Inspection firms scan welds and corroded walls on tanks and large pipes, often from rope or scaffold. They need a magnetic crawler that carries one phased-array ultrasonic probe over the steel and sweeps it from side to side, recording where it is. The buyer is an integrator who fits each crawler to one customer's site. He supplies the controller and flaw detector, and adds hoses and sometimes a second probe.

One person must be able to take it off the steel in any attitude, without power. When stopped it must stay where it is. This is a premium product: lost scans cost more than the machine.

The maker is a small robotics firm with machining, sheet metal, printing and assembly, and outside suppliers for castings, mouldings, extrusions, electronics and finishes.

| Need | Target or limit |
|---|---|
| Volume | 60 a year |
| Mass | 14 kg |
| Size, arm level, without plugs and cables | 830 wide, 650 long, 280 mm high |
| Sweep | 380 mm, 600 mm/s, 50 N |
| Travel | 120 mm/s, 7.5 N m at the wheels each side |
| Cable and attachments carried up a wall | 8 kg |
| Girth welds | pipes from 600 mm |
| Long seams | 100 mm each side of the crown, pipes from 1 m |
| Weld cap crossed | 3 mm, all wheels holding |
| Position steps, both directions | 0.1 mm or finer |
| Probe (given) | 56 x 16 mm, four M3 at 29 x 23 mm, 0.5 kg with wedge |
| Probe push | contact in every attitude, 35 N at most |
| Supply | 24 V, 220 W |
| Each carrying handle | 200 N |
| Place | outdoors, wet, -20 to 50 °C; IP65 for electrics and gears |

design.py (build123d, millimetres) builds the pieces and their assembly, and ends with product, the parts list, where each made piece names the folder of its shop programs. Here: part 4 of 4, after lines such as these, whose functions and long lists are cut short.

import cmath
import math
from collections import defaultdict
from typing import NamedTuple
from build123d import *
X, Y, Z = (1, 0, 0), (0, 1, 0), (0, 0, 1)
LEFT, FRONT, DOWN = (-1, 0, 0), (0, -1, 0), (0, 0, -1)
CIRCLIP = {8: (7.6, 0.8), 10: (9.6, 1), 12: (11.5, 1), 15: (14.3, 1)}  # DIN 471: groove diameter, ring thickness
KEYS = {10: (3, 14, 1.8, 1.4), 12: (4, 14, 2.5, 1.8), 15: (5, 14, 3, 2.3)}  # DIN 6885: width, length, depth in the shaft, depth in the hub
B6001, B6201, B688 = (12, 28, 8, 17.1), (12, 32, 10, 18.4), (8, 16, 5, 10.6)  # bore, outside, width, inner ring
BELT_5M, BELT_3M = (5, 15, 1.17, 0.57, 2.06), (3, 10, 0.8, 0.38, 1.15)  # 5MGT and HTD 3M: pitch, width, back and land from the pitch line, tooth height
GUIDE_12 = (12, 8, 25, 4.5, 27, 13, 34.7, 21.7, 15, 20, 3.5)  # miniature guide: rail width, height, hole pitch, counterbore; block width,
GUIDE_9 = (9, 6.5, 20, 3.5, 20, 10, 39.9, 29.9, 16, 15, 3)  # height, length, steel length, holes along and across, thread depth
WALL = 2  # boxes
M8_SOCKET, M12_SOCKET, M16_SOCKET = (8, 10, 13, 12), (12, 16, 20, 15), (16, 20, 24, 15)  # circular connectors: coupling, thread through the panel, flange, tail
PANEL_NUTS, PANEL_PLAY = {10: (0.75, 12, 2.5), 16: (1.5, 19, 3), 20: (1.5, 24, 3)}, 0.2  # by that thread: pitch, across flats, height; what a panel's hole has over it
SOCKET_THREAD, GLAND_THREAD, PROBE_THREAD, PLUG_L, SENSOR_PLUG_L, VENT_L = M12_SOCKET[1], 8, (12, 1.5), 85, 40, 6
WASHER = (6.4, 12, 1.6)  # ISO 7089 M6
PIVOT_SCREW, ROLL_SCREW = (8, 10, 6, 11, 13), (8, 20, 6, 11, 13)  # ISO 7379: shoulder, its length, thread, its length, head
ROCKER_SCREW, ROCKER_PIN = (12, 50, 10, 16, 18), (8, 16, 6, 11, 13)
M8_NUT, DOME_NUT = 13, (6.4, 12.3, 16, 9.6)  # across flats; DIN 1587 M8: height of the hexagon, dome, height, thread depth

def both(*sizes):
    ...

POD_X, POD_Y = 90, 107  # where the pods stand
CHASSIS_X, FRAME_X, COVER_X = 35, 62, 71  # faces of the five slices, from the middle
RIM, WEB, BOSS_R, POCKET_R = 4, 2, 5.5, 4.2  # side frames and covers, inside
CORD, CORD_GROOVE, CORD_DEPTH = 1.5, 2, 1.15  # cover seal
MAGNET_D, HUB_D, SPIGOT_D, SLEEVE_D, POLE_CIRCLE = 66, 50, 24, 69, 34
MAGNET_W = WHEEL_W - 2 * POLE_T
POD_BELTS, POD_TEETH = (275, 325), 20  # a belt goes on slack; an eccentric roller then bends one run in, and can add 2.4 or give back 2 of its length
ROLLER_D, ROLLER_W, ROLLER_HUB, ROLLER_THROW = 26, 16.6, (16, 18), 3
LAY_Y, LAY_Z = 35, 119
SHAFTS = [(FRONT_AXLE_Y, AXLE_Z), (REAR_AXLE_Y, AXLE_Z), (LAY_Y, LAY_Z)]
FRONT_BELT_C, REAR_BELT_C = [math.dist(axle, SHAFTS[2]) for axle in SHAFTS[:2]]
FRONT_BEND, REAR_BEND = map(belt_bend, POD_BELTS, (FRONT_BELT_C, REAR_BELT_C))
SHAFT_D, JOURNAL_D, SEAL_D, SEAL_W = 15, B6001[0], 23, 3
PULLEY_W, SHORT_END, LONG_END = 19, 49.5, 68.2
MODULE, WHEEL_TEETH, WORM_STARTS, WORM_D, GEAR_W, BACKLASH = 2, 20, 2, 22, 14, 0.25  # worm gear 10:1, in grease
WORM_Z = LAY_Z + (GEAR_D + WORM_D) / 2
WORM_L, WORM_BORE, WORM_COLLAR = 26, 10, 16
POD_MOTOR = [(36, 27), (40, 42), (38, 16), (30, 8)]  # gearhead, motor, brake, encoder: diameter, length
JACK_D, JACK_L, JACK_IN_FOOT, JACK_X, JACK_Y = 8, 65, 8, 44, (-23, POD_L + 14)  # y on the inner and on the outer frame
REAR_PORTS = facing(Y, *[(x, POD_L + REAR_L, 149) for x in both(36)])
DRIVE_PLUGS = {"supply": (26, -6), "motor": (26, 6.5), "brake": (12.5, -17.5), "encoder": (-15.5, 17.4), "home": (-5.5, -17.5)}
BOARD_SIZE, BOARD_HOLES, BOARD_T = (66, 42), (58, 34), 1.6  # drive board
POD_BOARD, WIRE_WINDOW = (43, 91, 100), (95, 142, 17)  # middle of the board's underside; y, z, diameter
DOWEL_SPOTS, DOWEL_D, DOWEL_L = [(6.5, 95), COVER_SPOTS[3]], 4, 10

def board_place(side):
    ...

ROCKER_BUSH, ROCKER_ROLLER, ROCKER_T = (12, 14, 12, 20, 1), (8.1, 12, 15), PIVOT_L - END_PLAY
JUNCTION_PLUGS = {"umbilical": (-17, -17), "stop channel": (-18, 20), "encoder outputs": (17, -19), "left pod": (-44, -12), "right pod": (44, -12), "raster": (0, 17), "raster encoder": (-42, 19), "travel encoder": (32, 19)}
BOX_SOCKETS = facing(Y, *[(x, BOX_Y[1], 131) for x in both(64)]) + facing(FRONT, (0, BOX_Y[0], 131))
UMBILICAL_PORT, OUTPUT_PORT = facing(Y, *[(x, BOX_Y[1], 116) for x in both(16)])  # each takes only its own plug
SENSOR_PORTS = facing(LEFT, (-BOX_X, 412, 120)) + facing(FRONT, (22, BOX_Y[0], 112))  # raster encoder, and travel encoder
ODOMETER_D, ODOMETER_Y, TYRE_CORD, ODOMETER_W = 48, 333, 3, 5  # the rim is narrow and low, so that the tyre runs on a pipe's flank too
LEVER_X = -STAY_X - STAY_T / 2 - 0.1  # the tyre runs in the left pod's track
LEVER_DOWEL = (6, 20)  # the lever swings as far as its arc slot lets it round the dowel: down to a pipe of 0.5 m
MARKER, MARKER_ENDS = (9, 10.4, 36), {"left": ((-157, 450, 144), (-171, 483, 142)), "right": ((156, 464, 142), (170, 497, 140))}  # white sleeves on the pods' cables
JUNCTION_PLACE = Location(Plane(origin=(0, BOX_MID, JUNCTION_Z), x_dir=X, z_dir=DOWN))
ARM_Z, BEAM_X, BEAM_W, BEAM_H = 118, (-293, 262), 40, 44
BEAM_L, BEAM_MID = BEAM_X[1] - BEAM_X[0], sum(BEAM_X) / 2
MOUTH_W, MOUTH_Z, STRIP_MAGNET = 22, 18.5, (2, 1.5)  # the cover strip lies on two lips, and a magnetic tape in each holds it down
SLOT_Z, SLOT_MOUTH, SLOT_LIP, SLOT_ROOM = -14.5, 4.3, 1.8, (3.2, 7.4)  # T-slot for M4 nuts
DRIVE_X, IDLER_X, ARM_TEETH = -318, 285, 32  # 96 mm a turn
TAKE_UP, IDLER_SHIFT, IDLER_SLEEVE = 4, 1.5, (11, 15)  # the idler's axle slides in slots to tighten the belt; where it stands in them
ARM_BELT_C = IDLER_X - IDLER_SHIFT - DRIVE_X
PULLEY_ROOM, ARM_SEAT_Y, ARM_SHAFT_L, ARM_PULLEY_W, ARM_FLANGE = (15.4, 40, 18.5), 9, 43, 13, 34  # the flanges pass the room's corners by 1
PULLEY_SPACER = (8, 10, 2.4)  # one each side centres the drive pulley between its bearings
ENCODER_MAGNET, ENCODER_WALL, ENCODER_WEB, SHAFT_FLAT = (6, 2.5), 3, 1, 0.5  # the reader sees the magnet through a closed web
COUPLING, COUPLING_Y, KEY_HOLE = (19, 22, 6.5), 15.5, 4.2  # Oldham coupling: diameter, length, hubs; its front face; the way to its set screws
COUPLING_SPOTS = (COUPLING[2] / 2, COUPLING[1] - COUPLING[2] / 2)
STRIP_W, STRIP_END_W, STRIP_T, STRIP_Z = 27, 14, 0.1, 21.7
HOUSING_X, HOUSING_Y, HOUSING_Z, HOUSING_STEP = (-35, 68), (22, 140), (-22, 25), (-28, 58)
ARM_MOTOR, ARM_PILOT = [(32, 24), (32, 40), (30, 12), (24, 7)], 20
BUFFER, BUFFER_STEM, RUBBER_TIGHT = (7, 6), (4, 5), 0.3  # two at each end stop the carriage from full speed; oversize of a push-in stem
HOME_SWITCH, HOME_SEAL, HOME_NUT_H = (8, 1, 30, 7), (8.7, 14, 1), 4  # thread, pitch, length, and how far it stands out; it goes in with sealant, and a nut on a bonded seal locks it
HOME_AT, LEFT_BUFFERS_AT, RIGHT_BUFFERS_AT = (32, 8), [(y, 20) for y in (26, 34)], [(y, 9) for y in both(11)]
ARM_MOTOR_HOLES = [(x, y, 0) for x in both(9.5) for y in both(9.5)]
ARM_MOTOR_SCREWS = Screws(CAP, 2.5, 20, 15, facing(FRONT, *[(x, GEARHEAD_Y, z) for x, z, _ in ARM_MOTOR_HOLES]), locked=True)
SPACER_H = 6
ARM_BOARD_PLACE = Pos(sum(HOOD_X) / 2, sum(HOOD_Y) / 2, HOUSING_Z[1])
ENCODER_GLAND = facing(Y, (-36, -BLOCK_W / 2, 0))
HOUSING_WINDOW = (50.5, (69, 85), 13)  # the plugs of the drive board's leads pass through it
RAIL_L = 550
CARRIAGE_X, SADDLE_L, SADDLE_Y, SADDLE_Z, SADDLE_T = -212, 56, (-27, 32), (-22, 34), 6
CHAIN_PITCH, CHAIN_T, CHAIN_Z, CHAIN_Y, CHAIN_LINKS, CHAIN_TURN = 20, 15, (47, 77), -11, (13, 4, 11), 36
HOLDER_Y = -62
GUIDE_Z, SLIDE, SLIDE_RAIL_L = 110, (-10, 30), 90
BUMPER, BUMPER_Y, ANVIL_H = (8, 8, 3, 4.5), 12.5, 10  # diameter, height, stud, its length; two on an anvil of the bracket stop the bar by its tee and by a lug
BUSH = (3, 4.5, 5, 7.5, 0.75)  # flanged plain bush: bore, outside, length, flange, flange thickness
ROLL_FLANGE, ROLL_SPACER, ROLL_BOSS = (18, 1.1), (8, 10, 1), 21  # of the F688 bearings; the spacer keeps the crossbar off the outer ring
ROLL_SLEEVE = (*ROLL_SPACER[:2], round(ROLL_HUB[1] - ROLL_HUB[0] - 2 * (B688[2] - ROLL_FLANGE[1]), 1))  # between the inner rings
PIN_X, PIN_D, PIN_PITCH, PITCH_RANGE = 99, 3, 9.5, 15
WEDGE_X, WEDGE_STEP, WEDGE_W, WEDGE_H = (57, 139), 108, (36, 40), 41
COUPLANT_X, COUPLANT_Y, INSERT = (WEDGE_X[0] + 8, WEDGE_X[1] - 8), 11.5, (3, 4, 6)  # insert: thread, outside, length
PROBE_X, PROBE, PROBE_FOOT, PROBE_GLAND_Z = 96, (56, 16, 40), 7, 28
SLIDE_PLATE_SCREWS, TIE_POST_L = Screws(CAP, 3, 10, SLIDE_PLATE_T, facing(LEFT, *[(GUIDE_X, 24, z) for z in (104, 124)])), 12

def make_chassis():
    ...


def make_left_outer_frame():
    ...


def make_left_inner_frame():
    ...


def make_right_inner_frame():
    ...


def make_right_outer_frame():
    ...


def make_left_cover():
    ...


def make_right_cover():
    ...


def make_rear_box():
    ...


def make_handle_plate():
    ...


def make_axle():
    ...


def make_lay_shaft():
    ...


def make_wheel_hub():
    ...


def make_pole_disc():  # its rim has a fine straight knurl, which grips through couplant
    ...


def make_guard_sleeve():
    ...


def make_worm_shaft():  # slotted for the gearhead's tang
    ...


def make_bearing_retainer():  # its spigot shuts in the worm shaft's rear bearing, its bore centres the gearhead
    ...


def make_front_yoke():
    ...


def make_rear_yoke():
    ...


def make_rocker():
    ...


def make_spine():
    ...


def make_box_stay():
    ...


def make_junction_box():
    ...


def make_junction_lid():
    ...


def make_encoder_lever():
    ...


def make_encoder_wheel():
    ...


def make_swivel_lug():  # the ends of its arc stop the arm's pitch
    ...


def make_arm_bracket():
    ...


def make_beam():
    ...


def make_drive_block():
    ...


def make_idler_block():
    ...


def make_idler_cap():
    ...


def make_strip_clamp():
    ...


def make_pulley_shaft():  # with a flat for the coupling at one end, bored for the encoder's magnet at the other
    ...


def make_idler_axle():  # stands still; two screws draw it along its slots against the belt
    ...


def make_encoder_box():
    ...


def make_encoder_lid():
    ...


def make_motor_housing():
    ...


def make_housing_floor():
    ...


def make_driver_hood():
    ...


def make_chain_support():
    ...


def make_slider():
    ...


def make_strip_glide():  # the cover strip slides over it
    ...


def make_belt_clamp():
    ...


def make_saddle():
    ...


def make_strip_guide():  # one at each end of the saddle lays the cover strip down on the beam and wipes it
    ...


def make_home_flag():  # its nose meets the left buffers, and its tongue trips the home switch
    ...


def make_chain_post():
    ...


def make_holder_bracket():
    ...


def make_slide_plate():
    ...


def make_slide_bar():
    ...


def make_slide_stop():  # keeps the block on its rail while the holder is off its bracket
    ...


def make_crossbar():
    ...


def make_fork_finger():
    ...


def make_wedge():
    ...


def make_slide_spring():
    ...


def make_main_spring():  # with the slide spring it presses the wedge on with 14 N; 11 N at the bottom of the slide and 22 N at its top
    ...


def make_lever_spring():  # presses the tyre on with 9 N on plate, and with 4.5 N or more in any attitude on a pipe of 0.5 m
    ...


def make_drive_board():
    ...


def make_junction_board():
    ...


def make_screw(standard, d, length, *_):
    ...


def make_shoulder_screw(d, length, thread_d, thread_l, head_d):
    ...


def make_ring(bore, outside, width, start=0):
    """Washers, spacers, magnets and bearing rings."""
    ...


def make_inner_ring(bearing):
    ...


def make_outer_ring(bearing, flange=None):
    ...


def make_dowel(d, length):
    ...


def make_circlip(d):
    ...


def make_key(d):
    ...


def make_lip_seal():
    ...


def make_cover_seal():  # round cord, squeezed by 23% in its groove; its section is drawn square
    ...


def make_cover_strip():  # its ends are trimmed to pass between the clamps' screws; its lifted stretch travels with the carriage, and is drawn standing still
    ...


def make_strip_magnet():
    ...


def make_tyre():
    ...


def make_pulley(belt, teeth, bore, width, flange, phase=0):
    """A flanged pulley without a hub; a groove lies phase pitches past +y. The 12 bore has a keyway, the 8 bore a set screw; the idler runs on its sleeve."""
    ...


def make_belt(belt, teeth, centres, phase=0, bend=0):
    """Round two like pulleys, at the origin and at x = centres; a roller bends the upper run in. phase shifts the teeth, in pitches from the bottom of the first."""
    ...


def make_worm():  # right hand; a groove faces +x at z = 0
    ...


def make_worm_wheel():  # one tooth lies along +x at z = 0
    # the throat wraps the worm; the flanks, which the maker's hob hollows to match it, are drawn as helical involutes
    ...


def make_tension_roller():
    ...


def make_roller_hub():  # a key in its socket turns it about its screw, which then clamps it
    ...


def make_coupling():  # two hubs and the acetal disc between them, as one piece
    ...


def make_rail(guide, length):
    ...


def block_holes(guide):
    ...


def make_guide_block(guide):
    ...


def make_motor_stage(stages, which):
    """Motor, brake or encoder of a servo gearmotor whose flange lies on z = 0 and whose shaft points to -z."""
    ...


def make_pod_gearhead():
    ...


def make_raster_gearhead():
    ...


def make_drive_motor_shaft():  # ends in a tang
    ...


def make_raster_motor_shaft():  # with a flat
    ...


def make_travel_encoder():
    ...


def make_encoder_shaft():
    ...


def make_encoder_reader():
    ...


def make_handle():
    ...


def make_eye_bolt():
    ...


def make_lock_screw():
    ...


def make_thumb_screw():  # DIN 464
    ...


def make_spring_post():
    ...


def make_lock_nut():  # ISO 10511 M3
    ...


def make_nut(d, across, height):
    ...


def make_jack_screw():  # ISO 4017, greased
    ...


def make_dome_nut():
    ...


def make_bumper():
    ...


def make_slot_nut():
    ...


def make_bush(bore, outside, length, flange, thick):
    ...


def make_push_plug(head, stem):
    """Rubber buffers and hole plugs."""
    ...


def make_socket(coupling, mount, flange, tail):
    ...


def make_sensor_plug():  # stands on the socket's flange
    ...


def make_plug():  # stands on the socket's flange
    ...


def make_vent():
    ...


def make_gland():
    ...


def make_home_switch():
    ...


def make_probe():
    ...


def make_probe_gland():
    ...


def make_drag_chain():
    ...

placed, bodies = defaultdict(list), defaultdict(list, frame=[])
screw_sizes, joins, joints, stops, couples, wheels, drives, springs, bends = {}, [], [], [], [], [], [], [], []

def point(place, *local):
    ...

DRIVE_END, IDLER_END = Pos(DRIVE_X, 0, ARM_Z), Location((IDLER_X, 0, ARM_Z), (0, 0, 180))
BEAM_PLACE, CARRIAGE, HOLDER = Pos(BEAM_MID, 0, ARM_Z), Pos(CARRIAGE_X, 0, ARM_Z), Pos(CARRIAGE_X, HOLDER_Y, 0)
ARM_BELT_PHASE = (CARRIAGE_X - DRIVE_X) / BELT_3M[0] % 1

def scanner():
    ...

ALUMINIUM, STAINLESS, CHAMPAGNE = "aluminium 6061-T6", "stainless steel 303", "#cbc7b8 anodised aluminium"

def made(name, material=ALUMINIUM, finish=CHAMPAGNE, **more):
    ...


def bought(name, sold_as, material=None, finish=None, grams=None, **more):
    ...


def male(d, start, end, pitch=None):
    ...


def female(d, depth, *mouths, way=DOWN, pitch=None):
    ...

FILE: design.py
def parts_list():
    steel, brass = ("stainless steel", "stainless steel"), ("brass, nickel plated", "nickel")
    # the pods' gearmotors are ordered with a tang on the shaft and a two-ear flange, the raster's with a short shaft
    drive = "brushless servo gearmotor 24 V 60 W, 4000 rpm, planetary 10:1, 1.25 N m at its shaft, with holding brake 0.2 N m and encoder of 500 lines"
    raster = "brushless servo gearmotor 24 V 55 W, 4000 rpm, planetary 10:1, 1.1 N m at its sealed shaft, IP65, with holding brake 0.1 N m and encoder of 500 lines"
    idler = "toothed idler pulley with two sealed ball bearings, HTD 3M, 32 teeth, 10 mm belt, bore 8"
    roller = f"eccentric belt tension roller {ROLLER_D} x {ROLLER_W:g} with two sealed ball bearings, throw {ROLLER_THROW}, for an M5 screw"
    odometer = "incremental encoder 25 mm, 5 V, 500 lines, shaft 4, IP65"
    rail_12, rail_9 = f"profile rail and carriage miniature 12, standard, {RAIL_L} long, 2.84 kN, stainless", f"profile rail and carriage miniature 9, long, {SLIDE_RAIL_L} long, 2.55 kN, stainless"
    entries = [
        *map(made, ("Chassis", "Left outer frame", "Left inner frame", "Right inner frame", "Right outer frame",
                    "Left cover", "Right cover", "Rear box", "Handle plate", "Wheel hub", "Bearing retainer", "Front yoke", "Rear yoke", "Rocker", "Spine",
                    "Box stay", "Junction box", "Encoder lever", "Encoder wheel", "Swivel lug", "Arm bracket", "Drive block", "Idler block", "Idler cap", "Strip clamp", "Encoder box",
                    "Motor housing", "Driver hood", "Slider", "Saddle", "Chain post", "Holder bracket", "Slide plate", "Slide bar", "Fork finger")),
        *[made(name, "aluminium 5052-H32") for name in ("Junction lid", "Housing floor", "Chain support", "Encoder lid", "Belt clamp")],
        *[made(name, STAINLESS, "stainless steel") for name in ("Axle", "Lay shaft", "Pulley shaft", "Idler axle")],
        *[made(name, "acetal (POM)", "black plastic") for name in ("Guard sleeve", "Strip glide", "Strip guide", "Slide stop")],
        *[made(name, "stainless steel 304", "stainless steel") for name in ("Slide spring", "Main spring", "Lever spring")],
        *[made(name, "FR4", "green plastic") for name in ("Drive board", "Junction board")],
        made("Beam", "aluminium 6063-T6", "#d8d6cc anodised aluminium"),
        made("Pole disc", "mild steel S235", "nickel"),
        made("Home flag", "mild steel S235", "nickel"),
        made("Worm shaft", "alloy steel 42CrMo4", "steel"),
        made("Crossbar", "aluminium 7075-T6", "#d8d6cc anodised aluminium"),
        made("Wedge", "PS", "clear"),
        *[bought(name, f"{standard} M{d}x{length}", finish="stainless steel") for name, (standard, d, length) in screw_sizes.items()],
        *[bought(f"Bearing {size} {ring} ring", f"BEARING {size}", finish="stainless steel", grams=g) for size, ring, g in ((6001, "inner", 6), (6001, "outer", 15), (6201, "inner", 11), (6201, "outer", 26), (688, "inner", 1), (688, "outer", 3))],
        *[bought(f"Dowel {size}", f"ISO2338 {size}", finish="stainless steel") for size in ("3x12", "4x10", "6x20")],
        *[bought(f"Bearing F688 {ring} ring", "flanged ball bearing F688-2RS, 8 x 16 x 5, flange 18, sealed, stainless", "stainless steel 420", "stainless steel", g) for ring, g in (("inner", 1), ("outer", 3.5))],
        *[bought(f"Circlip {d}", f"shaft circlip DIN 471 {d} x {t}, groove {root} x {t + 0.1:g}, stainless", "stainless spring steel 301", "stainless steel", round(d * d / 300, 2), flexible=True) for d, (root, t) in CIRCLIP.items()],
        *[bought(f"Key {w}x{w}", f"parallel key DIN6885 A {w} x {w} x {length}, stainless", *steel, round(w * w * length / 135, 1)) for w, length, *_ in KEYS.values()],
        *[bought(f"Belt {n}", f"timing belt round-tooth 5 mm, 15 wide, endless, {n} long, {n // 5} teeth, high-power 5MGT, 630 N", "rubber", "black rubber", n // 20, flexible=True) for n in POD_BELTS],
        bought("Tension roller", roller, "aluminium", "aluminium", 20),
        bought("Roller hub", roller, *steel, 18),
        bought("Worm", f"ground worm, module {MODULE}, {WORM_STARTS} starts, right hand, pitch diameter {WORM_D}, bore {WORM_BORE}, keyway, case-hardened to 60 HRC", "case-hardening steel 16MnCr5", "ground steel", 58),
        bought("Worm wheel", f"throated worm wheel, module {MODULE}, {WHEEL_TEETH} teeth, for {WORM_STARTS} starts, right hand, bore {SHAFT_D}, keyway", "phosphor bronze", "bronze", 140),
        bought("Coupling", f"Oldham coupling {COUPLING[0]} x {COUPLING[1]}, bores 8 and 8, free of backlash, 1.7 N m", "aluminium", "aluminium", 12,
               threads=female(3, 5.5, *[(0, COUPLING[0] / 2, z) for z in COUPLING_SPOTS], way=FRONT)),
        bought("Raster belt", "timing belt round-tooth 3 mm, 10 wide, 1299 long, 433 teeth, its ends clamped on the slider", "rubber", "black rubber", 30, flexible=True),
        bought("Pod pulley", "timing pulley 5MGT, 20 teeth, 15 mm belt, bore 12, keyway, no hub", "aluminium", "aluminium", 30),
        bought("Arm pulley", "timing pulley HTD 3M, 32 teeth, 10 mm belt, bore 8, no hub", "aluminium", "aluminium", 22, threads=female(3, 9.5, (13.5, 0, 0), way=LEFT)),
        bought("Idler pulley", idler, "aluminium", "aluminium", 24),
        bought("Idler sleeve", idler, *steel, 5),
        bought("Drive motor", drive, "steel", "black paint", 250),
        bought("Drive gearhead", drive, "steel", "steel", 190),
        bought("Drive brake", drive, "steel", "blackened steel", 110),
        bought("Drive motor encoder", drive, "PA6", "black plastic", 12),
        bought("Drive motor shaft", drive, "steel", "steel", 6),
        bought("Raster motor", raster, "steel", "black paint", 175),
        bought("Raster gearhead", raster, "steel", "steel", 115, threads=female(ARM_MOTOR_SCREWS.d, 6.5, *ARM_MOTOR_HOLES, way=Z)),
        bought("Raster brake", raster, "steel", "blackened steel", 50),
        bought("Raster motor encoder", raster, "PA6", "black plastic", 8),
        bought("Raster motor shaft", raster, "steel", "steel", 7),
        bought("Travel encoder", odometer, "aluminium", "black paint", 35, threads=female(3, 5, *[(x, 0, 0) for x in both(8.5)], way=Z)),
        bought("Travel encoder shaft", odometer, *steel, 3),
        bought("Encoder reader", "magnetic encoder module 5 V, 2500 counts a turn, quadrature", "FR4", "green plastic", 2),
        bought("Encoder magnet", f"MAGNET {ENCODER_MAGNET[0]}x{ENCODER_MAGNET[1]}"),  # the kind that is magnetised across its diameter
        bought("Home switch", "inductive proximity sensor M8 x 1, 30 long, 24 V, NPN, 4 mm, IP67, with thread sealant", *steel, 10, threads=male(HOME_SWITCH[0], HOME_SWITCH[3], -16, HOME_SWITCH[1])),
        bought("Bonded seal", "bonded seal M8, 8.7 x 14 x 1, stainless ring with nitrile lip", *steel, 0.6),
        bought("Thin nut", "ISO4035 M8x1", finish="stainless steel"),
        bought("Jack screw", f"ISO4017 M{JACK_D}x{JACK_L}", finish="stainless steel"),
        bought("Dome nut, thread lock", f"DIN1587 M{JACK_D}", finish="stainless steel"),
        bought("Cover strip", f"cover band for linear units {STRIP_W} x {STRIP_T}, hardened magnetic stainless steel, cut to length", "stainless steel 420", "stainless steel", 13, flexible=True),
        bought("Strip magnet", f"magnetic tape {STRIP_MAGNET[0]} x {STRIP_MAGNET[1]}, {BEAM_L} long, ferrite in rubber, self-adhesive", "rubber", "black rubber", 6),
        bought("Raster rail", rail_12, "stainless steel 420", "ground steel", round(0.65 * RAIL_L)),
        bought("Raster guide block", rail_12, "stainless steel 420", "ground steel", 34, threads=female(3, GUIDE_12[10], *block_holes(GUIDE_12))),
        bought("Slide rail", rail_9, "stainless steel 420", "ground steel", round(0.38 * SLIDE_RAIL_L)),
        bought("Slide guide block", rail_9, "stainless steel 420", "ground steel", 26, threads=female(3, GUIDE_9[10], *block_holes(GUIDE_9))),
        bought("Magnet ring", f"neodymium ring magnet {MAGNET_D} x {HUB_D} x {MAGNET_W}, N45, axial, nickel and epoxy coated", "neodymium", "nickel", 153),
        bought("Lip seal", f"radial shaft seal {SHAFT_D} x {SEAL_D} x {SEAL_W}, NBR", "rubber NBR", "black rubber", 1),
        bought("Cover seal", f"O-ring cord {CORD} mm, silicone, joined to a ring", "silicone", "#8c2b24 rubber", 1),
        bought("Tyre", f"O-ring {ODOMETER_D - 2 * TYRE_CORD - 1} x {TYRE_CORD}, NBR 70, stretched by 1 mm onto its wheel", "rubber NBR", "black rubber", 1.2),
        bought("Handle", "cantilever machine handle 160 mm, die-cast aluminium, one M6 screw and a pin", "aluminium A380", "#9a9ea6 paint", 165),
        bought("Eye bolt", "eye bolt M6, stainless A2", *steel, 11, threads=male(6, 0, -12)),
        bought("Lock screw", "ball-head hand screw M6 x 20, stainless", *steel, 20, threads=male(6, 0, -20)),
        bought("Thumb screw", "knurled thumb screw M4 x 20, DIN 464, stainless", *steel, 9, threads=male(4, 0, -20)),
        *[bought(name, f"shoulder screw {d} x {length}, M{m}, ISO 7379, stainless, with thread lock", *steel, grams, threads=male(m, -length, -length - tip))
          for name, (d, length, m, tip, _), grams in (("Pivot screw", PIVOT_SCREW, 11), ("Roll screw", ROLL_SCREW, 14.5), ("Rocker pin", ROCKER_PIN, 13), ("Rocker screw", ROCKER_SCREW, 68))],
        bought("Washer M6", "ISO7089 M6", finish="stainless steel"),
        bought("Lock nut", "ISO10511 M3", finish="stainless steel"),
        bought("Spacer", f"spacer sleeve 3.2 x 6 x {SPACER_H}", "aluminium", "aluminium", 0.3),
        bought("Tie post", f"spacer sleeve 3.2 x 6 x {TIE_POST_L}", *steel, 1.9),
        bought("Slot nut", "flat slot nut M4, 10 x 7 x 3", *steel, 1.4, threads=female(4, 2.9, (0, 0, -SLOT_LIP))),
        bought("Spring post", "post for tension springs M3, 4 x 9, grooved, with thread lock", *steel, 1, threads=male(3, 0, -4.5)),
        bought("Bush", "flanged plain bush 3 x 4.5 x 5, polymer", "acetal (POM)", "#d9d2a8 plastic", 0.1),
        bought("Rocker bush", "flanged plain bush 12 x 14 x 12, flange 20, plastic", "acetal (POM)", "#d9d2a8 plastic", 0.9),
        bought("Rocker roller", "spacer sleeve {} x {} x {}, greased".format(*ROCKER_ROLLER), *steel, 7.3),
        *[bought(name, "spacer for a bearing's inner ring {} x {} x {}".format(*size), *steel, grams) for name, size, grams in (("Roll spacer", ROLL_SPACER, 0.2), ("Roll sleeve", ROLL_SLEEVE, 2), ("Pulley spacer", PULLEY_SPACER, 0.5))],
        bought("Bumper", "polyurethane bumper {} x {}, 80 Shore A, on a bonded steel stud M{} x {}, with thread lock".format(*BUMPER), "TPU", "black rubber", 0.9, threads=male(BUMPER[2], 0, -BUMPER[3])),
        bought("Insert", f"INSERT M{INSERT[0]}x{INSERT[2]}", finish="brass"),
        bought("Cable marker", f"heat-shrink cable marker sleeve, {MARKER[2]} long", "HDPE", "white plastic", 0.7),
        bought("Buffer", "push-in polyurethane buffer {} x {}, 95 Shore A".format(*BUFFER), "TPU", "black rubber", 0.3),
        bought("Hole plug", "push-in hole plug 6 mm", "rubber", "black rubber", 0.2),
        *[bought(name, f"circular panel socket M{d} {kind}, M{mount} x {PANEL_NUTS[mount][0]} mount with O-ring, screened, {pins}, 30 V, IP67", *brass, grams,
                 threads=male(mount, 0, 2 - tail, PANEL_NUTS[mount][0]) + female(d, 8, (0, 0, 4), pitch=1))
          for name, (d, mount, _, tail), kind, pins, grams in (("Socket", M12_SOCKET, "hybrid", "8 pins (four of 6 A)", 18), ("Umbilical socket", M16_SOCKET, "hybrid", "12 pins (four of 8 A)", 29),
                                                         ("Output socket", M12_SOCKET, "A-coded", "12 pins of 1.5 A", 18), ("Sensor socket", M8_SOCKET, "A-coded", "4 pins of 3 A", 6))],
        bought("Sensor plug", "circular cable plug M8 A-coded, screw-locking, screened, 4 pins of 3 A, 30 V, IP67", *brass, 12, threads=male(8, 4, -2.5, 1)),
        bought("Plug", "circular cable plug M12 hybrid, screw-locking, screened, 8 pins (four of 6 A), 30 V, IP67", *brass, 34, threads=male(12, 4, -3.5, 1)),
        *[bought(f"Panel nut M{d}", f"panel nut M{d} x {pitch}, {across} across flats, {height} high", *brass, round((0.866 * across**2 - 0.7 * d * d) * height / 120, 1),
                 threads=female(d, height, (0, 0, height), pitch=pitch)) for d, (pitch, across, height) in PANEL_NUTS.items()],
        bought("Vent", "pressure-balance vent M16 x 1.5 with O-ring, IP67", *brass, 11, threads=male(SOCKET_THREAD, 0, -VENT_L, PANEL_NUTS[SOCKET_THREAD][0])),
        bought("Gland", "cable gland M8 x 1.25, for 3.5 mm", *brass, 7, threads=male(GLAND_THREAD, 0, -ENCODER_WALL)),
        bought("Probe", "phased-array ultrasonic probe 5 MHz, 64 elements", "aluminium", "#2a72c0 anodised aluminium", 130, threads=female(PROBE_THREAD[0], 7, (-PROBE[0] / 2, 0, PROBE_GLAND_Z), way=X, pitch=PROBE_THREAD[1])),
        bought("Probe gland", "cable gland M12 x 1.5, for 3 to 7 mm", *brass, 24, threads=male(PROBE_THREAD[0], 0, -6, PROBE_THREAD[1])),
        bought("Drag chain", f"drag chain 10 x 20, pitch {CHAIN_PITCH}, R28, {sum(CHAIN_LINKS)} links, with end brackets", "PA6-GF30", "black plastic", 125),
    ]
    return {name: entry for item in entries for name, entry in item.items()}


# Electrics. The controller, with its stop button, stands apart; its umbilical plugs into the junction box.
#   24 V, 10 A: controller > umbilical socket > junction board > stop relay > soft-start transistor > one 5 A fuse for each drive > pod cables and raster cable > drive boards.
#   Two stop loops, 20 mA and 1 mA, through the two contacts of the controller's stop button: one feeds the relay's coil from 24 V, the other draws the transistor's gate to ground.
#   Either, open, cuts all three drives, and their brakes close. The transistor comes on slowly after the relay has closed, so the contact takes no inrush.
#   The controller reads back the rail behind each of the two through the umbilical, and does not reset if one has stayed live.
#   Braking: a chopper on the junction board puts 11 ohms (66 W) across the drives' rail from 27.1 V down to 26.6 V. It feeds itself from that rail, so it works with the stop open.
#   Each drive board also measures its rail, and shorts its motor's windings above 30 V. All regulators take 72 V or more.
#   5 V, 0.2 A: regulator of the junction board > travel encoder and raster encoder, by M8 plugs, and line driver > output socket (RS-422 and ground, 9 pins, to the flaw detector).
#   5 V, 0.1 A: regulator of each drive board > its controller, bus transceiver, and the motor's Hall sensors and encoder.
#   The drive boards run travel and sweep only in turn, and hold both pods' motors to 8 A together and the raster's to 4 A.
#   Each motor (3 A, 5 A peak): three-phase bridge of its drive board, by the motor lead. Each brake (0.2 A): that board's brake switch, by the brake lead.
#   Each motor encoder, and the home switch: inputs of that board, by their own leads. RS-485 runs from the umbilical through the three supply cables.
#   The probe's sleeved cable goes straight to the flaw detector.
#   Inside the boxes each lead is a bundle of single wires in a keyed plug; it is drawn as one round cable that ends at its board's socket
def cable(d, body, first, last, *points, frame=Location(), straight=(), finish="black rubber"):
    """Through the points, leaving along first and arriving along last; a point may name another body before its coordinates. straight: the stretches that lie in a sleeve."""
    owners = [p[0] if len(p) == 4 else body for p in points]
    spots = [Vector(point(frame, *p[-3:])) for p in points]
    ways = [Vector(first), *[(b - a).normalized() + (c - b).normalized() for a, b, c in zip(spots, spots[1:], spots[2:])], Vector(last)]
    for k in straight:
        ways[k] = ways[k + 1] = spots[k + 1] - spots[k]
    return {"d": d, "finish": finish, "through": [[owner, list(p), [round(v, 3) for v in way.normalized()]] for owner, p, way in zip(owners, spots, ways)]}


def on_board(board, plug, height=4):
    return tuple(point(board, *DRIVE_PLUGS[plug], BOARD_T + height))


def on_junction(plug):
    return tuple(point(JUNCTION_PLACE, *JUNCTION_PLUGS[plug], BOARD_T + 4))


def pod_cables(hand, s):
    body, frame, board = f"{hand} pod", Pos(s * POD_X, POD_Y, 0), board_place(s)
    (y, z, _), port, x = WIRE_WINDOW, REAR_PORTS[1].position, s * (CHASSIS_X + WEB / 2)
    out, into = (s, -1.5, 0), (-s * 0.3, 0, -1)
    return [  # inside the pod
        cable(4, body, FRONT, into, (s * port.X, port.Y - M12_SOCKET[3], port.Z), (s * 27, 135, 148), (s * 24, 115, 147), (x, y + 3, z + 3.5), (s * 50, y - 1, z - 2), on_board(board, "supply", 6), frame=frame),
        cable(3, body, out, into, (s * 19, 122, WORM_Z + 6), (s * 25, 106, 152), (x, y - 3, z + 3.5), (s * 50, y - 6, z - 3), on_board(board, "motor"), frame=frame),
        cable(2, body, out, into, (s * 17, 158, WORM_Z - 8.5), (s * 25, 135, 139), (s * 27, 112, 139), (x, y + 3.5, z - 3), (s * 56, y, z - 12), on_board(board, "brake"), frame=frame),
        cable(2.5, body, out, into, (s * 15, 170, WORM_Z), (s * 24, 158, 143), (s * 25, 130, 135), (s * 25, 106, 137), (x, y - 2, z - 3.5), (s * 59, y - 6, z - 18), on_board(board, "encoder"), frame=frame),
    ]


def cables():
    board = ARM_BOARD_PLACE * Pos(0, 0, SPACER_H)
    gap, roof = HOUSING_WINDOW[0] + 1.5, HOUSING_Z[1] - WALL / 2
    tail, short_tail = -M12_SOCKET[3], -M8_SOCKET[3]
    port = REAR_PORTS[1].position
    gland, rise = ENCODER_GLAND[0].position + Vector(DRIVE_X, 0, ARM_Z), (0, -1, 0.6)
    probe = (CARRIAGE_X + PROBE_X - PROBE[0] / 2, HOLDER_Y, WEDGE_H + PROBE_GLAND_Z)
    runs = pod_cables("left", -1) + pod_cables("right", 1)
    loops = {"left": [(-141, 414, 146), *MARKER_ENDS["left"], (-173, 520, 140), (-152, 562, 137), (-116, 600, 134), (-80, 596, 132)],
             "right": [(135, 420, 145), *MARKER_ENDS["right"], (176, 538, 138), (160, 580, 135), (120, 607, 133), (80, 598, 132)]}
    for (hand, s), socket, spare in zip((("left", -1), ("right", 1)), BOX_SOCKETS, (UMBILICAL_PORT, OUTPUT_PORT)):
        runs.append(cable(9, "frame", Y, FRONT, (f"{hand} pod", s * (POD_X + port.X), POD_Y + port.Y + PLUG_L, port.Z), *loops[hand], point(socket, 0, 0, PLUG_L), straight=[2]))
        runs.append(cable(4, "frame", FRONT, rise, point(socket, 0, 0, tail), on_junction(f"{hand} pod")))
        runs.append(cable(4, "frame", FRONT, Z, point(spare, 0, 0, tail), on_junction("umbilical" if s < 0 else "encoder outputs")))
    side, front = SENSOR_PORTS
    return runs + [
        cable(2, "frame", FRONT, Z, point(UMBILICAL_PORT, -3.5, 0, tail), (-23, 448, 109), (-24, 424, 109), (-18, 411, 119), on_junction("stop channel")),
        cable(4, "frame", Y, Y, point(BOX_SOCKETS[-1], 0, 0, tail), on_junction("raster")),
        # both of the arm's cables cross to the frame close to its pitch axis
        cable(8, "frame", X, Y, ("arm", DRIVE_X + HOUSING_X[1] + PLUG_L, 56, ARM_Z - 9), ("arm", -96, 68, 134), ("arm", -62, 70, 136), (-8, 96, 126), (0, 135, 117), (0, 185, 116), (0, 245, 121),
              point(BOX_SOCKETS[-1], 0, 0, PLUG_L)),
        cable(3.5, "frame", Y, X, *[("arm", *p) for p in (gland, (gland.X, -12, ARM_Z), (gland.X, -2, ARM_Z - 1), (gland.X, 12, 104), (-345, 22, 88), (-300, 34, 86), (-235, 44, 90), (-192, 74, 106))],
              (-180, 120, 120), (-183, 175, 126), (-195, 235, 128), (-194, 300, 126), (-174, 372, 122), (-152, 405, 120), point(side, 0, 0, SENSOR_PLUG_L)),
        cable(2, "frame", X, Z, point(side, 0, 0, short_tail), (-58, 412, 118), on_junction("raster encoder")),
        cable(1.2, "arm", LEFT, Y, (-4, -28.7, 0), (-31.5, -28.7, 0), (ENCODER_GLAND[0].position.X, -24.2, 0), frame=DRIVE_END),
        # up the lever and round its pivot
        cable(3.5, "frame", X, Y, *[("encoder lever", *p) for p in ((LEVER_X + 22, ODOMETER_Y, ODOMETER_D / 2), (-20, 322, 35), (-20, 298, 57))], (-12, 284, 84), (12, 302, 104), point(front, 0, 0, SENSOR_PLUG_L)),
        cable(2, "frame", Y, Z, point(front, 0, 0, short_tail), (26, 407, 113), (31, 411, 120), on_junction("travel encoder")),
        # inside the raster motor's housing
        cable(4, "arm", LEFT, (-0.4, -0.6, -1), (HOUSING_X[1] + tail, 56, -9), (38, 66, -7), (44, 82, 6), (gap, 86, roof), (gap, 87, 38), (50, 82, 52), on_board(board, "supply", 14), frame=DRIVE_END),
        cable(3, "arm", X, (-0.4, 0.6, -1), (ARM_MOTOR[1][0] / 2, 78, 0), (42, 72, 4), (gap, 68, roof), (gap, 68, 36), (49, 75, 47), on_board(board, "motor", 10), frame=DRIVE_END),
        cable(2, "arm", X, DOWN, (ARM_MOTOR[2][0] / 2, 110, 0), (36, 90, 2), (gap - 4, 77, 14), (gap, 77, roof + 6), (gap, 76, 44), (42, 68, 52), on_board(board, "brake"), frame=DRIVE_END),
        cable(2.5, "arm", X, DOWN, (ARM_MOTOR[3][0] / 2, 120, 0), (42, 98, 2), (gap, 81, roof), (gap, 82, 42), (38, 90, 56), (16, 93, 50), on_board(board, "encoder"), frame=DRIVE_END),
        cable(2, "arm", LEFT, DOWN, (HOUSING_X[1] + HOME_SWITCH[3] - HOME_SWITCH[2], *HOME_AT), (37, 41, 9), (46, 60, 8), (gap, 72, roof), (gap, 70, 44), (36, 64, 56), (16, 61, 50), on_board(board, "home"), frame=DRIVE_END),
        # the probe's cable, and its sleeve from the gland on
        cable(6.5, "wedge", LEFT, LEFT, probe, (probe[0] - 22, *probe[1:])),
        cable(11, "carriage", LEFT, (-1, 0.5, -0.1), ("wedge", probe[0] - 22, *probe[1:]), (-206, -77, 85), (-248, -70, 73), (-296, -53, 71), (-345, -26, 70), (-420, 14, 66)),
    ]


def copies(name, piece=None):
    piece = piece or make_screw(*screw_sizes[name])
    return [place * piece for place in placed[name]]


def belt_phase(shaft):
    return math.degrees(math.atan2(LAY_Y - shaft[0], shaft[1] - LAY_Z)) * POD_TEETH / 360 % 1


if __name__ == "__main__":
    order, probe = scanner()
    assembly = Compound(children=[
        *copies("Front yoke", make_front_yoke()),  # Front yoke
        *copies("Spine", make_spine()),  # Spine
        *copies("Swivel lug", make_swivel_lug()),  # Swivel lug
        *copies("Chassis", make_chassis()),  # Chassis
        *copies("Worm shaft", make_worm_shaft()),  # Worm shaft
        *copies("Key 3x3", make_key(WORM_BORE)),  # Key 3x3
        *copies("Worm", make_worm()),  # Worm
        *copies("Bearing 6201 inner ring", make_inner_ring(B6201)),  # Bearing 6201 inner ring
        *copies("Bearing 6201 outer ring", make_outer_ring(B6201)),  # Bearing 6201 outer ring
        *copies("Circlip 10", make_circlip(WORM_BORE)),  # Circlip 10
        *copies("Bearing 6001 inner ring", make_inner_ring(B6001)),  # Bearing 6001 inner ring
        *copies("Bearing 6001 outer ring", make_outer_ring(B6001)),  # Bearing 6001 outer ring
        *copies("Circlip 12", make_circlip(JOURNAL_D)),  # Circlip 12
        *copies("Bearing retainer", make_bearing_retainer()),  # Bearing retainer
        *copies("Drive motor", make_motor_stage(POD_MOTOR, 1)),  # Drive motor
        *copies("Drive motor shaft", make_drive_motor_shaft()),  # Drive motor shaft
        *copies("Drive gearhead", make_pod_gearhead()),  # Drive gearhead
        *copies("Drive brake", make_motor_stage(POD_MOTOR, 2)),  # Drive brake
        *copies("Drive motor encoder", make_motor_stage(POD_MOTOR, 3)),  # Drive motor encoder
        *copies("Lay shaft", make_lay_shaft()),  # Lay shaft
        *copies("Key 5x5", make_key(SHAFT_D)),  # Key 5x5
        *copies("Worm wheel", make_worm_wheel()),  # Worm wheel
        *copies("Circlip 15", make_circlip(SHAFT_D)),  # Circlip 15

        *copies("Dowel 4x10", make_dowel(DOWEL_D, DOWEL_L)),  # Dowel 4x10
        *copies("Left inner frame", make_left_inner_frame()),  # Left inner frame
        *copies("Lip seal", make_lip_seal()),  # Lip seal
        *copies("Wheel hub", make_wheel_hub()),  # Wheel hub
        *copies("Magnet ring", make_ring(HUB_D, MAGNET_D, MAGNET_W - 0.1, 0.05 - MAGNET_W / 2)),  # Magnet ring
        *copies("Guard sleeve", make_guard_sleeve()),  # Guard sleeve
        *copies("Pole disc", make_pole_disc()),  # Pole disc
        *copies("Axle", make_axle()),  # Axle
        *copies("Left outer frame", make_left_outer_frame()),  # Left outer frame
        *copies("Key 4x4", make_key(JOURNAL_D)),  # Key 4x4
        *copies("Pod pulley", make_pulley(BELT_5M, POD_TEETH, JOURNAL_D, PULLEY_W, 35)),  # Pod pulley
        *copies("Belt 275", make_belt(BELT_5M, POD_TEETH, FRONT_BELT_C, belt_phase(SHAFTS[0]), FRONT_BEND)),  # Belt 275
        *copies("Belt 325", make_belt(BELT_5M, POD_TEETH, REAR_BELT_C, belt_phase(SHAFTS[1]), REAR_BEND)),  # Belt 325
        *copies("Tension roller", make_tension_roller()),  # Tension roller
        *copies("Roller hub", make_roller_hub()),  # Roller hub
        *copies("Drive board", make_drive_board()),  # Drive board
        *copies("Left cover", make_left_cover()),  # Left cover
        *copies("Cover seal", make_cover_seal()),  # Cover seal
        *copies("Right cover", make_right_cover()),  # Right cover
        *copies("Rear box", make_rear_box()),  # Rear box
        *copies("Socket", make_socket(*M12_SOCKET)),  # Socket
        *copies("Vent", make_vent()),  # Vent
        *copies("Panel nut M16", make_nut(16, *PANEL_NUTS[16][1:])),  # Panel nut M16
        *copies("Jack screw", make_jack_screw()),  # Jack screw
        *copies("Dome nut, thread lock", make_dome_nut()),  # Dome nut, thread lock
        *copies("Handle plate", make_handle_plate()),  # Handle plate
        *copies("Handle", make_handle()),  # Handle
        *copies("Eye bolt", make_eye_bolt()),  # Eye bolt
        *copies("Pivot screw", make_shoulder_screw(*PIVOT_SCREW)),  # Pivot screw
        *copies("Washer M6", make_ring(*WASHER)),  # Washer M6
        *copies("Right inner frame", make_right_inner_frame()),  # Right inner frame
        *copies("Right outer frame", make_right_outer_frame()),  # Right outer frame
        *copies("Rocker roller", make_ring(*ROCKER_ROLLER)),  # Rocker roller
        *copies("Rocker pin", make_shoulder_screw(*ROCKER_PIN)),  # Rocker pin
        *copies("Rear yoke", make_rear_yoke()),  # Rear yoke
        *copies("Rocker", make_rocker()),  # Rocker
        *copies("Rocker bush", make_bush(*ROCKER_BUSH)),  # Rocker bush
        *copies("Rocker screw", make_shoulder_screw(*ROCKER_SCREW)),  # Rocker screw
        *copies("Box stay", make_box_stay()),  # Box stay
        *copies("Dowel 6x20", make_dowel(*LEVER_DOWEL)),  # Dowel 6x20
        *copies("Spring post", make_spring_post()),  # Spring post
        *copies("Encoder lever", make_encoder_lever()),  # Encoder lever
        *copies("Travel encoder", make_travel_encoder()),  # Travel encoder
        *copies("Travel encoder shaft", make_encoder_shaft()),  # Travel encoder shaft
        *copies("Encoder wheel", make_encoder_wheel()),  # Encoder wheel
        *copies("Tyre", make_tyre()),  # Tyre
        *copies("Lever spring", make_lever_spring()),  # Lever spring
        *copies("Junction box", make_junction_box()),  # Junction box
        *copies("Umbilical socket", make_socket(*M16_SOCKET)),  # Umbilical socket
        *copies("Output socket", make_socket(*M12_SOCKET)),  # Output socket
        *copies("Sensor socket", make_socket(*M8_SOCKET)),  # Sensor socket
        *copies("Panel nut M20", make_nut(20, *PANEL_NUTS[20][1:])),  # Panel nut M20
        *copies("Panel nut M10", make_nut(10, *PANEL_NUTS[10][1:])),  # Panel nut M10
        *copies("Gland", make_gland()),  # Gland
        *copies("Junction board", make_junction_board()),  # Junction board
        *copies("Junction lid", make_junction_lid()),  # Junction lid
        *copies("Lock screw", make_lock_screw()),  # Lock screw
        *copies("Beam", make_beam()),  # Beam
        *copies("Raster rail", make_rail(GUIDE_12, RAIL_L)),  # Raster rail
        *copies("Raster guide block", make_guide_block(GUIDE_12)),  # Raster guide block
        *copies("Slider", make_slider()),  # Slider
        *copies("Strip glide", make_strip_glide()),  # Strip glide
        *copies("Strip magnet", make_strip_magnet()),  # Strip magnet
        *copies("Slot nut", make_slot_nut()),  # Slot nut
        *copies("Drive block", make_drive_block()),  # Drive block
        *copies("Arm pulley", make_pulley(BELT_3M, ARM_TEETH, B688[0], ARM_PULLEY_W, ARM_FLANGE, ARM_BELT_PHASE)),  # Arm pulley
        *copies("Pulley shaft", make_pulley_shaft()),  # Pulley shaft
        *copies("Pulley spacer", make_ring(*PULLEY_SPACER)),  # Pulley spacer
        *copies("Bearing 688 inner ring", make_inner_ring(B688)),  # Bearing 688 inner ring
        *copies("Bearing 688 outer ring", make_outer_ring(B688)),  # Bearing 688 outer ring
        *copies("Circlip 8", make_circlip(B688[0])),  # Circlip 8
        *copies("Encoder magnet", make_ring(0, *ENCODER_MAGNET)),  # Encoder magnet
        *copies("Idler block", make_idler_block()),  # Idler block
        *copies("Idler pulley", make_pulley(BELT_3M, ARM_TEETH, IDLER_SLEEVE[0] + 0.1, ARM_PULLEY_W, ARM_FLANGE)),  # Idler pulley
        *copies("Idler sleeve", make_ring(B688[0], *IDLER_SLEEVE, -IDLER_SLEEVE[1] / 2)),  # Idler sleeve
        *copies("Idler axle", make_idler_axle()),  # Idler axle
        *copies("Buffer", make_push_plug(BUFFER, BUFFER_STEM)),  # Buffer
        *copies("Idler cap", make_idler_cap()),  # Idler cap
        *copies("Raster belt", make_belt(BELT_3M, ARM_TEETH, ARM_BELT_C, ARM_BELT_PHASE)),  # Raster belt
        *copies("Belt clamp", make_belt_clamp()),  # Belt clamp
        *copies("Cover strip", make_cover_strip()),  # Cover strip
        *copies("Strip clamp", make_strip_clamp()),  # Strip clamp
        *copies("Saddle", make_saddle()),  # Saddle
        *copies("Strip guide", make_strip_guide()),  # Strip guide
        *copies("Home flag", make_home_flag()),  # Home flag
        *copies("Chain post", make_chain_post()),  # Chain post
        *copies("Motor housing", make_motor_housing()),  # Motor housing
        *copies("Raster motor", make_motor_stage(ARM_MOTOR, 1)),  # Raster motor
        *copies("Raster motor shaft", make_raster_motor_shaft()),  # Raster motor shaft
        *copies("Raster gearhead", make_raster_gearhead()),  # Raster gearhead
        *copies("Raster brake", make_motor_stage(ARM_MOTOR, 2)),  # Raster brake
        *copies("Raster motor encoder", make_motor_stage(ARM_MOTOR, 3)),  # Raster motor encoder
        *copies("Coupling", make_coupling()),  # Coupling
        *copies("Home switch", make_home_switch()),  # Home switch
        *copies("Bonded seal", make_ring(*HOME_SEAL)),  # Bonded seal
        *copies("Thin nut", make_nut(HOME_SWITCH[0], M8_NUT, HOME_NUT_H)),  # Thin nut
        *copies("Spacer", make_ring(3.2, 6, SPACER_H)),  # Spacer
        *copies("Driver hood", make_driver_hood()),  # Driver hood
        *copies("Hole plug", make_push_plug((8, 1), (6, WALL))),  # Hole plug
        *copies("Housing floor", make_housing_floor()),  # Housing floor
        *copies("Encoder box", make_encoder_box()),  # Encoder box
        *copies("Encoder reader", make_encoder_reader()),  # Encoder reader
        *copies("Encoder lid", make_encoder_lid()),  # Encoder lid
        *copies("Arm bracket", make_arm_bracket()),  # Arm bracket
        *copies("Chain support", make_chain_support()),  # Chain support
        *copies("Drag chain", make_drag_chain()),  # Drag chain
        *copies("Lock nut", make_lock_nut()),  # Lock nut
        *copies("Holder bracket", make_holder_bracket()),  # Holder bracket
        *copies("Slide bar", make_slide_bar()),  # Slide bar
        *copies("Slide rail", make_rail(GUIDE_9, SLIDE_RAIL_L)),  # Slide rail
        *copies("Slide guide block", make_guide_block(GUIDE_9)),  # Slide guide block
        *copies("Slide stop", make_slide_stop()),  # Slide stop
        *copies("Bumper", make_bumper()),  # Bumper
        *copies("Slide plate", make_slide_plate()),  # Slide plate
        *copies("Slide spring", make_slide_spring()),  # Slide spring
        *copies("Main spring", make_main_spring()),  # Main spring
        *copies("Bearing F688 inner ring", make_inner_ring(B688)),  # Bearing F688 inner ring
        *copies("Bearing F688 outer ring", make_outer_ring(B688, ROLL_FLANGE)),  # Bearing F688 outer ring
        *copies("Roll sleeve", make_ring(*ROLL_SLEEVE)),  # Roll sleeve
        *copies("Roll spacer", make_ring(*ROLL_SPACER)),  # Roll spacer
        *copies("Crossbar", make_crossbar()),  # Crossbar
        *copies("Roll screw", make_shoulder_screw(*ROLL_SCREW)),  # Roll screw
        *copies("Wedge", make_wedge()),  # Wedge
        *copies("Bush", make_bush(*BUSH)),  # Bush
        *copies("Insert", make_ring(*INSERT, -INSERT[2])),  # Insert
        *copies("Probe", make_probe()),  # Probe
        *copies("Probe gland", make_probe_gland()),  # Probe gland
        *copies("Fork finger", make_fork_finger()),  # Fork finger
        *copies("Dowel 3x12", make_dowel(PIN_D, 12)),  # Dowel 3x12
        *copies("Thumb screw", make_thumb_screw()),  # Thumb screw
        *copies("Tie post", make_ring(3.2, 6, TIE_POST_L)),  # Tie post
        *copies("Plug", make_plug()),  # Plug
        *copies("Sensor plug", make_sensor_plug()),  # Sensor plug
        *copies("Cable marker", make_ring(*MARKER)),  # Cable marker
        *copies("Sunk screw M2.5x6"),  # Sunk screw M2.5x6
        *copies("Sunk screw M2.5x8"),  # Sunk screw M2.5x8
        *copies("Sunk screw M2.5x10, thread lock"),  # Sunk screw M2.5x10, thread lock
        *copies("Sunk screw M3x10"),  # Sunk screw M3x10
        *copies("Sunk screw M3x16"),  # Sunk screw M3x16
        *copies("Set screw M3x5, thread lock"),  # Set screw M3x5, thread lock
        *copies("Set screw M3x8, thread lock"),  # Set screw M3x8, thread lock
        *copies("Set screw M4x5, thread lock"),  # Set screw M4x5, thread lock
        *copies("Cap screw M2x4, thread lock"),  # Cap screw M2x4, thread lock
        *copies("Cap screw M2.5x8"),  # Cap screw M2.5x8
        *copies("Cap screw M2.5x20, thread lock"),  # Cap screw M2.5x20, thread lock
        *copies("Cap screw M3x6"),  # Cap screw M3x6
        *copies("Cap screw M3x6, thread lock"),  # Cap screw M3x6, thread lock
        *copies("Cap screw M3x8"),  # Cap screw M3x8
        *copies("Cap screw M3x10"),  # Cap screw M3x10
        *copies("Cap screw M3x10, thread lock"),  # Cap screw M3x10, thread lock
        *copies("Cap screw M3x12"),  # Cap screw M3x12
        *copies("Cap screw M3x25"),  # Cap screw M3x25
        *copies("Cap screw M3x30, thread lock"),  # Cap screw M3x30, thread lock
        *copies("Cap screw M4x10"),  # Cap screw M4x10
        *copies("Cap screw M4x10, thread lock"),  # Cap screw M4x10, thread lock
        *copies("Cap screw M4x12"),  # Cap screw M4x12
        *copies("Cap screw M4x20, thread lock"),  # Cap screw M4x20, thread lock
        *copies("Cap screw M4x25, thread lock"),  # Cap screw M4x25, thread lock
        *copies("Cap screw M4x50"),  # Cap screw M4x50
        *copies("Cap screw M4x55"),  # Cap screw M4x55
        *copies("Cap screw M5x10, thread lock"),  # Cap screw M5x10, thread lock
        *copies("Cap screw M5x16"),  # Cap screw M5x16
        *copies("Cap screw M5x12"),  # Cap screw M5x12
        *copies("Cap screw M5x12, thread lock"),  # Cap screw M5x12, thread lock
        *copies("Cap screw M6x20"),  # Cap screw M6x20
        *copies("Cap screw M6x22, thread lock"),  # Cap screw M6x22, thread lock
        *copies("Cap screw M6x25"),  # Cap screw M6x25
        *copies("Button screw M3x8"),  # Button screw M3x8
        *copies("Button screw M4x8"),  # Button screw M4x8
        *copies("Button screw M5x25, thread lock"),  # Button screw M5x25, thread lock
    ])

    product = {
        "name": "magnetic crawler ultrasonic weld scanner",
        "yearly": 60,
        "pieces": parts_list(),
        "bodies": dict(bodies),
        "joins": joins,
        "joints": joints,
        "stops": stops,
        "couples": couples,
        "springs": springs,
        "bends": bends,
        "slings": [["Drag chain-1", "arm", "carriage"]],
        "rolls": {"along": list(Y), "wheels": wheels},
        "drives": drives,
        "tools": [{"on": probe, "at": point(HOLDER, PROBE_X, 0, 0), "payload_kg": 0.5}],
        "cables": cables(),
        "order": order,
        "show": [
            {"move": {"raster": 400}, "seconds": 1.5},
            {"move": {"roll": -60}, "seconds": 0.8},
            {"move": {"raster": 0}, "seconds": 1.5},
            {"move": {"roll": -120}, "seconds": 0.8},
            {"move": {"slide": 25}, "seconds": 0.5},
            {"move": {"fork": 8, "wedge": 10}, "seconds": 0.5},
            {"move": {"slide": 0, "fork": 0, "wedge": 0}, "seconds": 0.6},
        ],
        "spec": {"grams": 14000, "volts": 24, "watts": 220, "ip": 65, "use": "outdoor, wet", "celsius": [-20, 50],
                 # IP65 holds for the rooms with electrics and gears; the beam is closed by its strip against grit and splashes only, and drained
                 "loads": [{"joint": "raster", "newtons": 50}, {"joint": "left drive", "newton_metres": 7.5},
                           {"on": "Handle-1", "newtons": 200, "way": list(Z), "at": [-POD_X, POD_Y + 235, 230]}]},  # lifting it off its jacks on a pipe: half its weight and the pull of two wheels are 130 N
    }
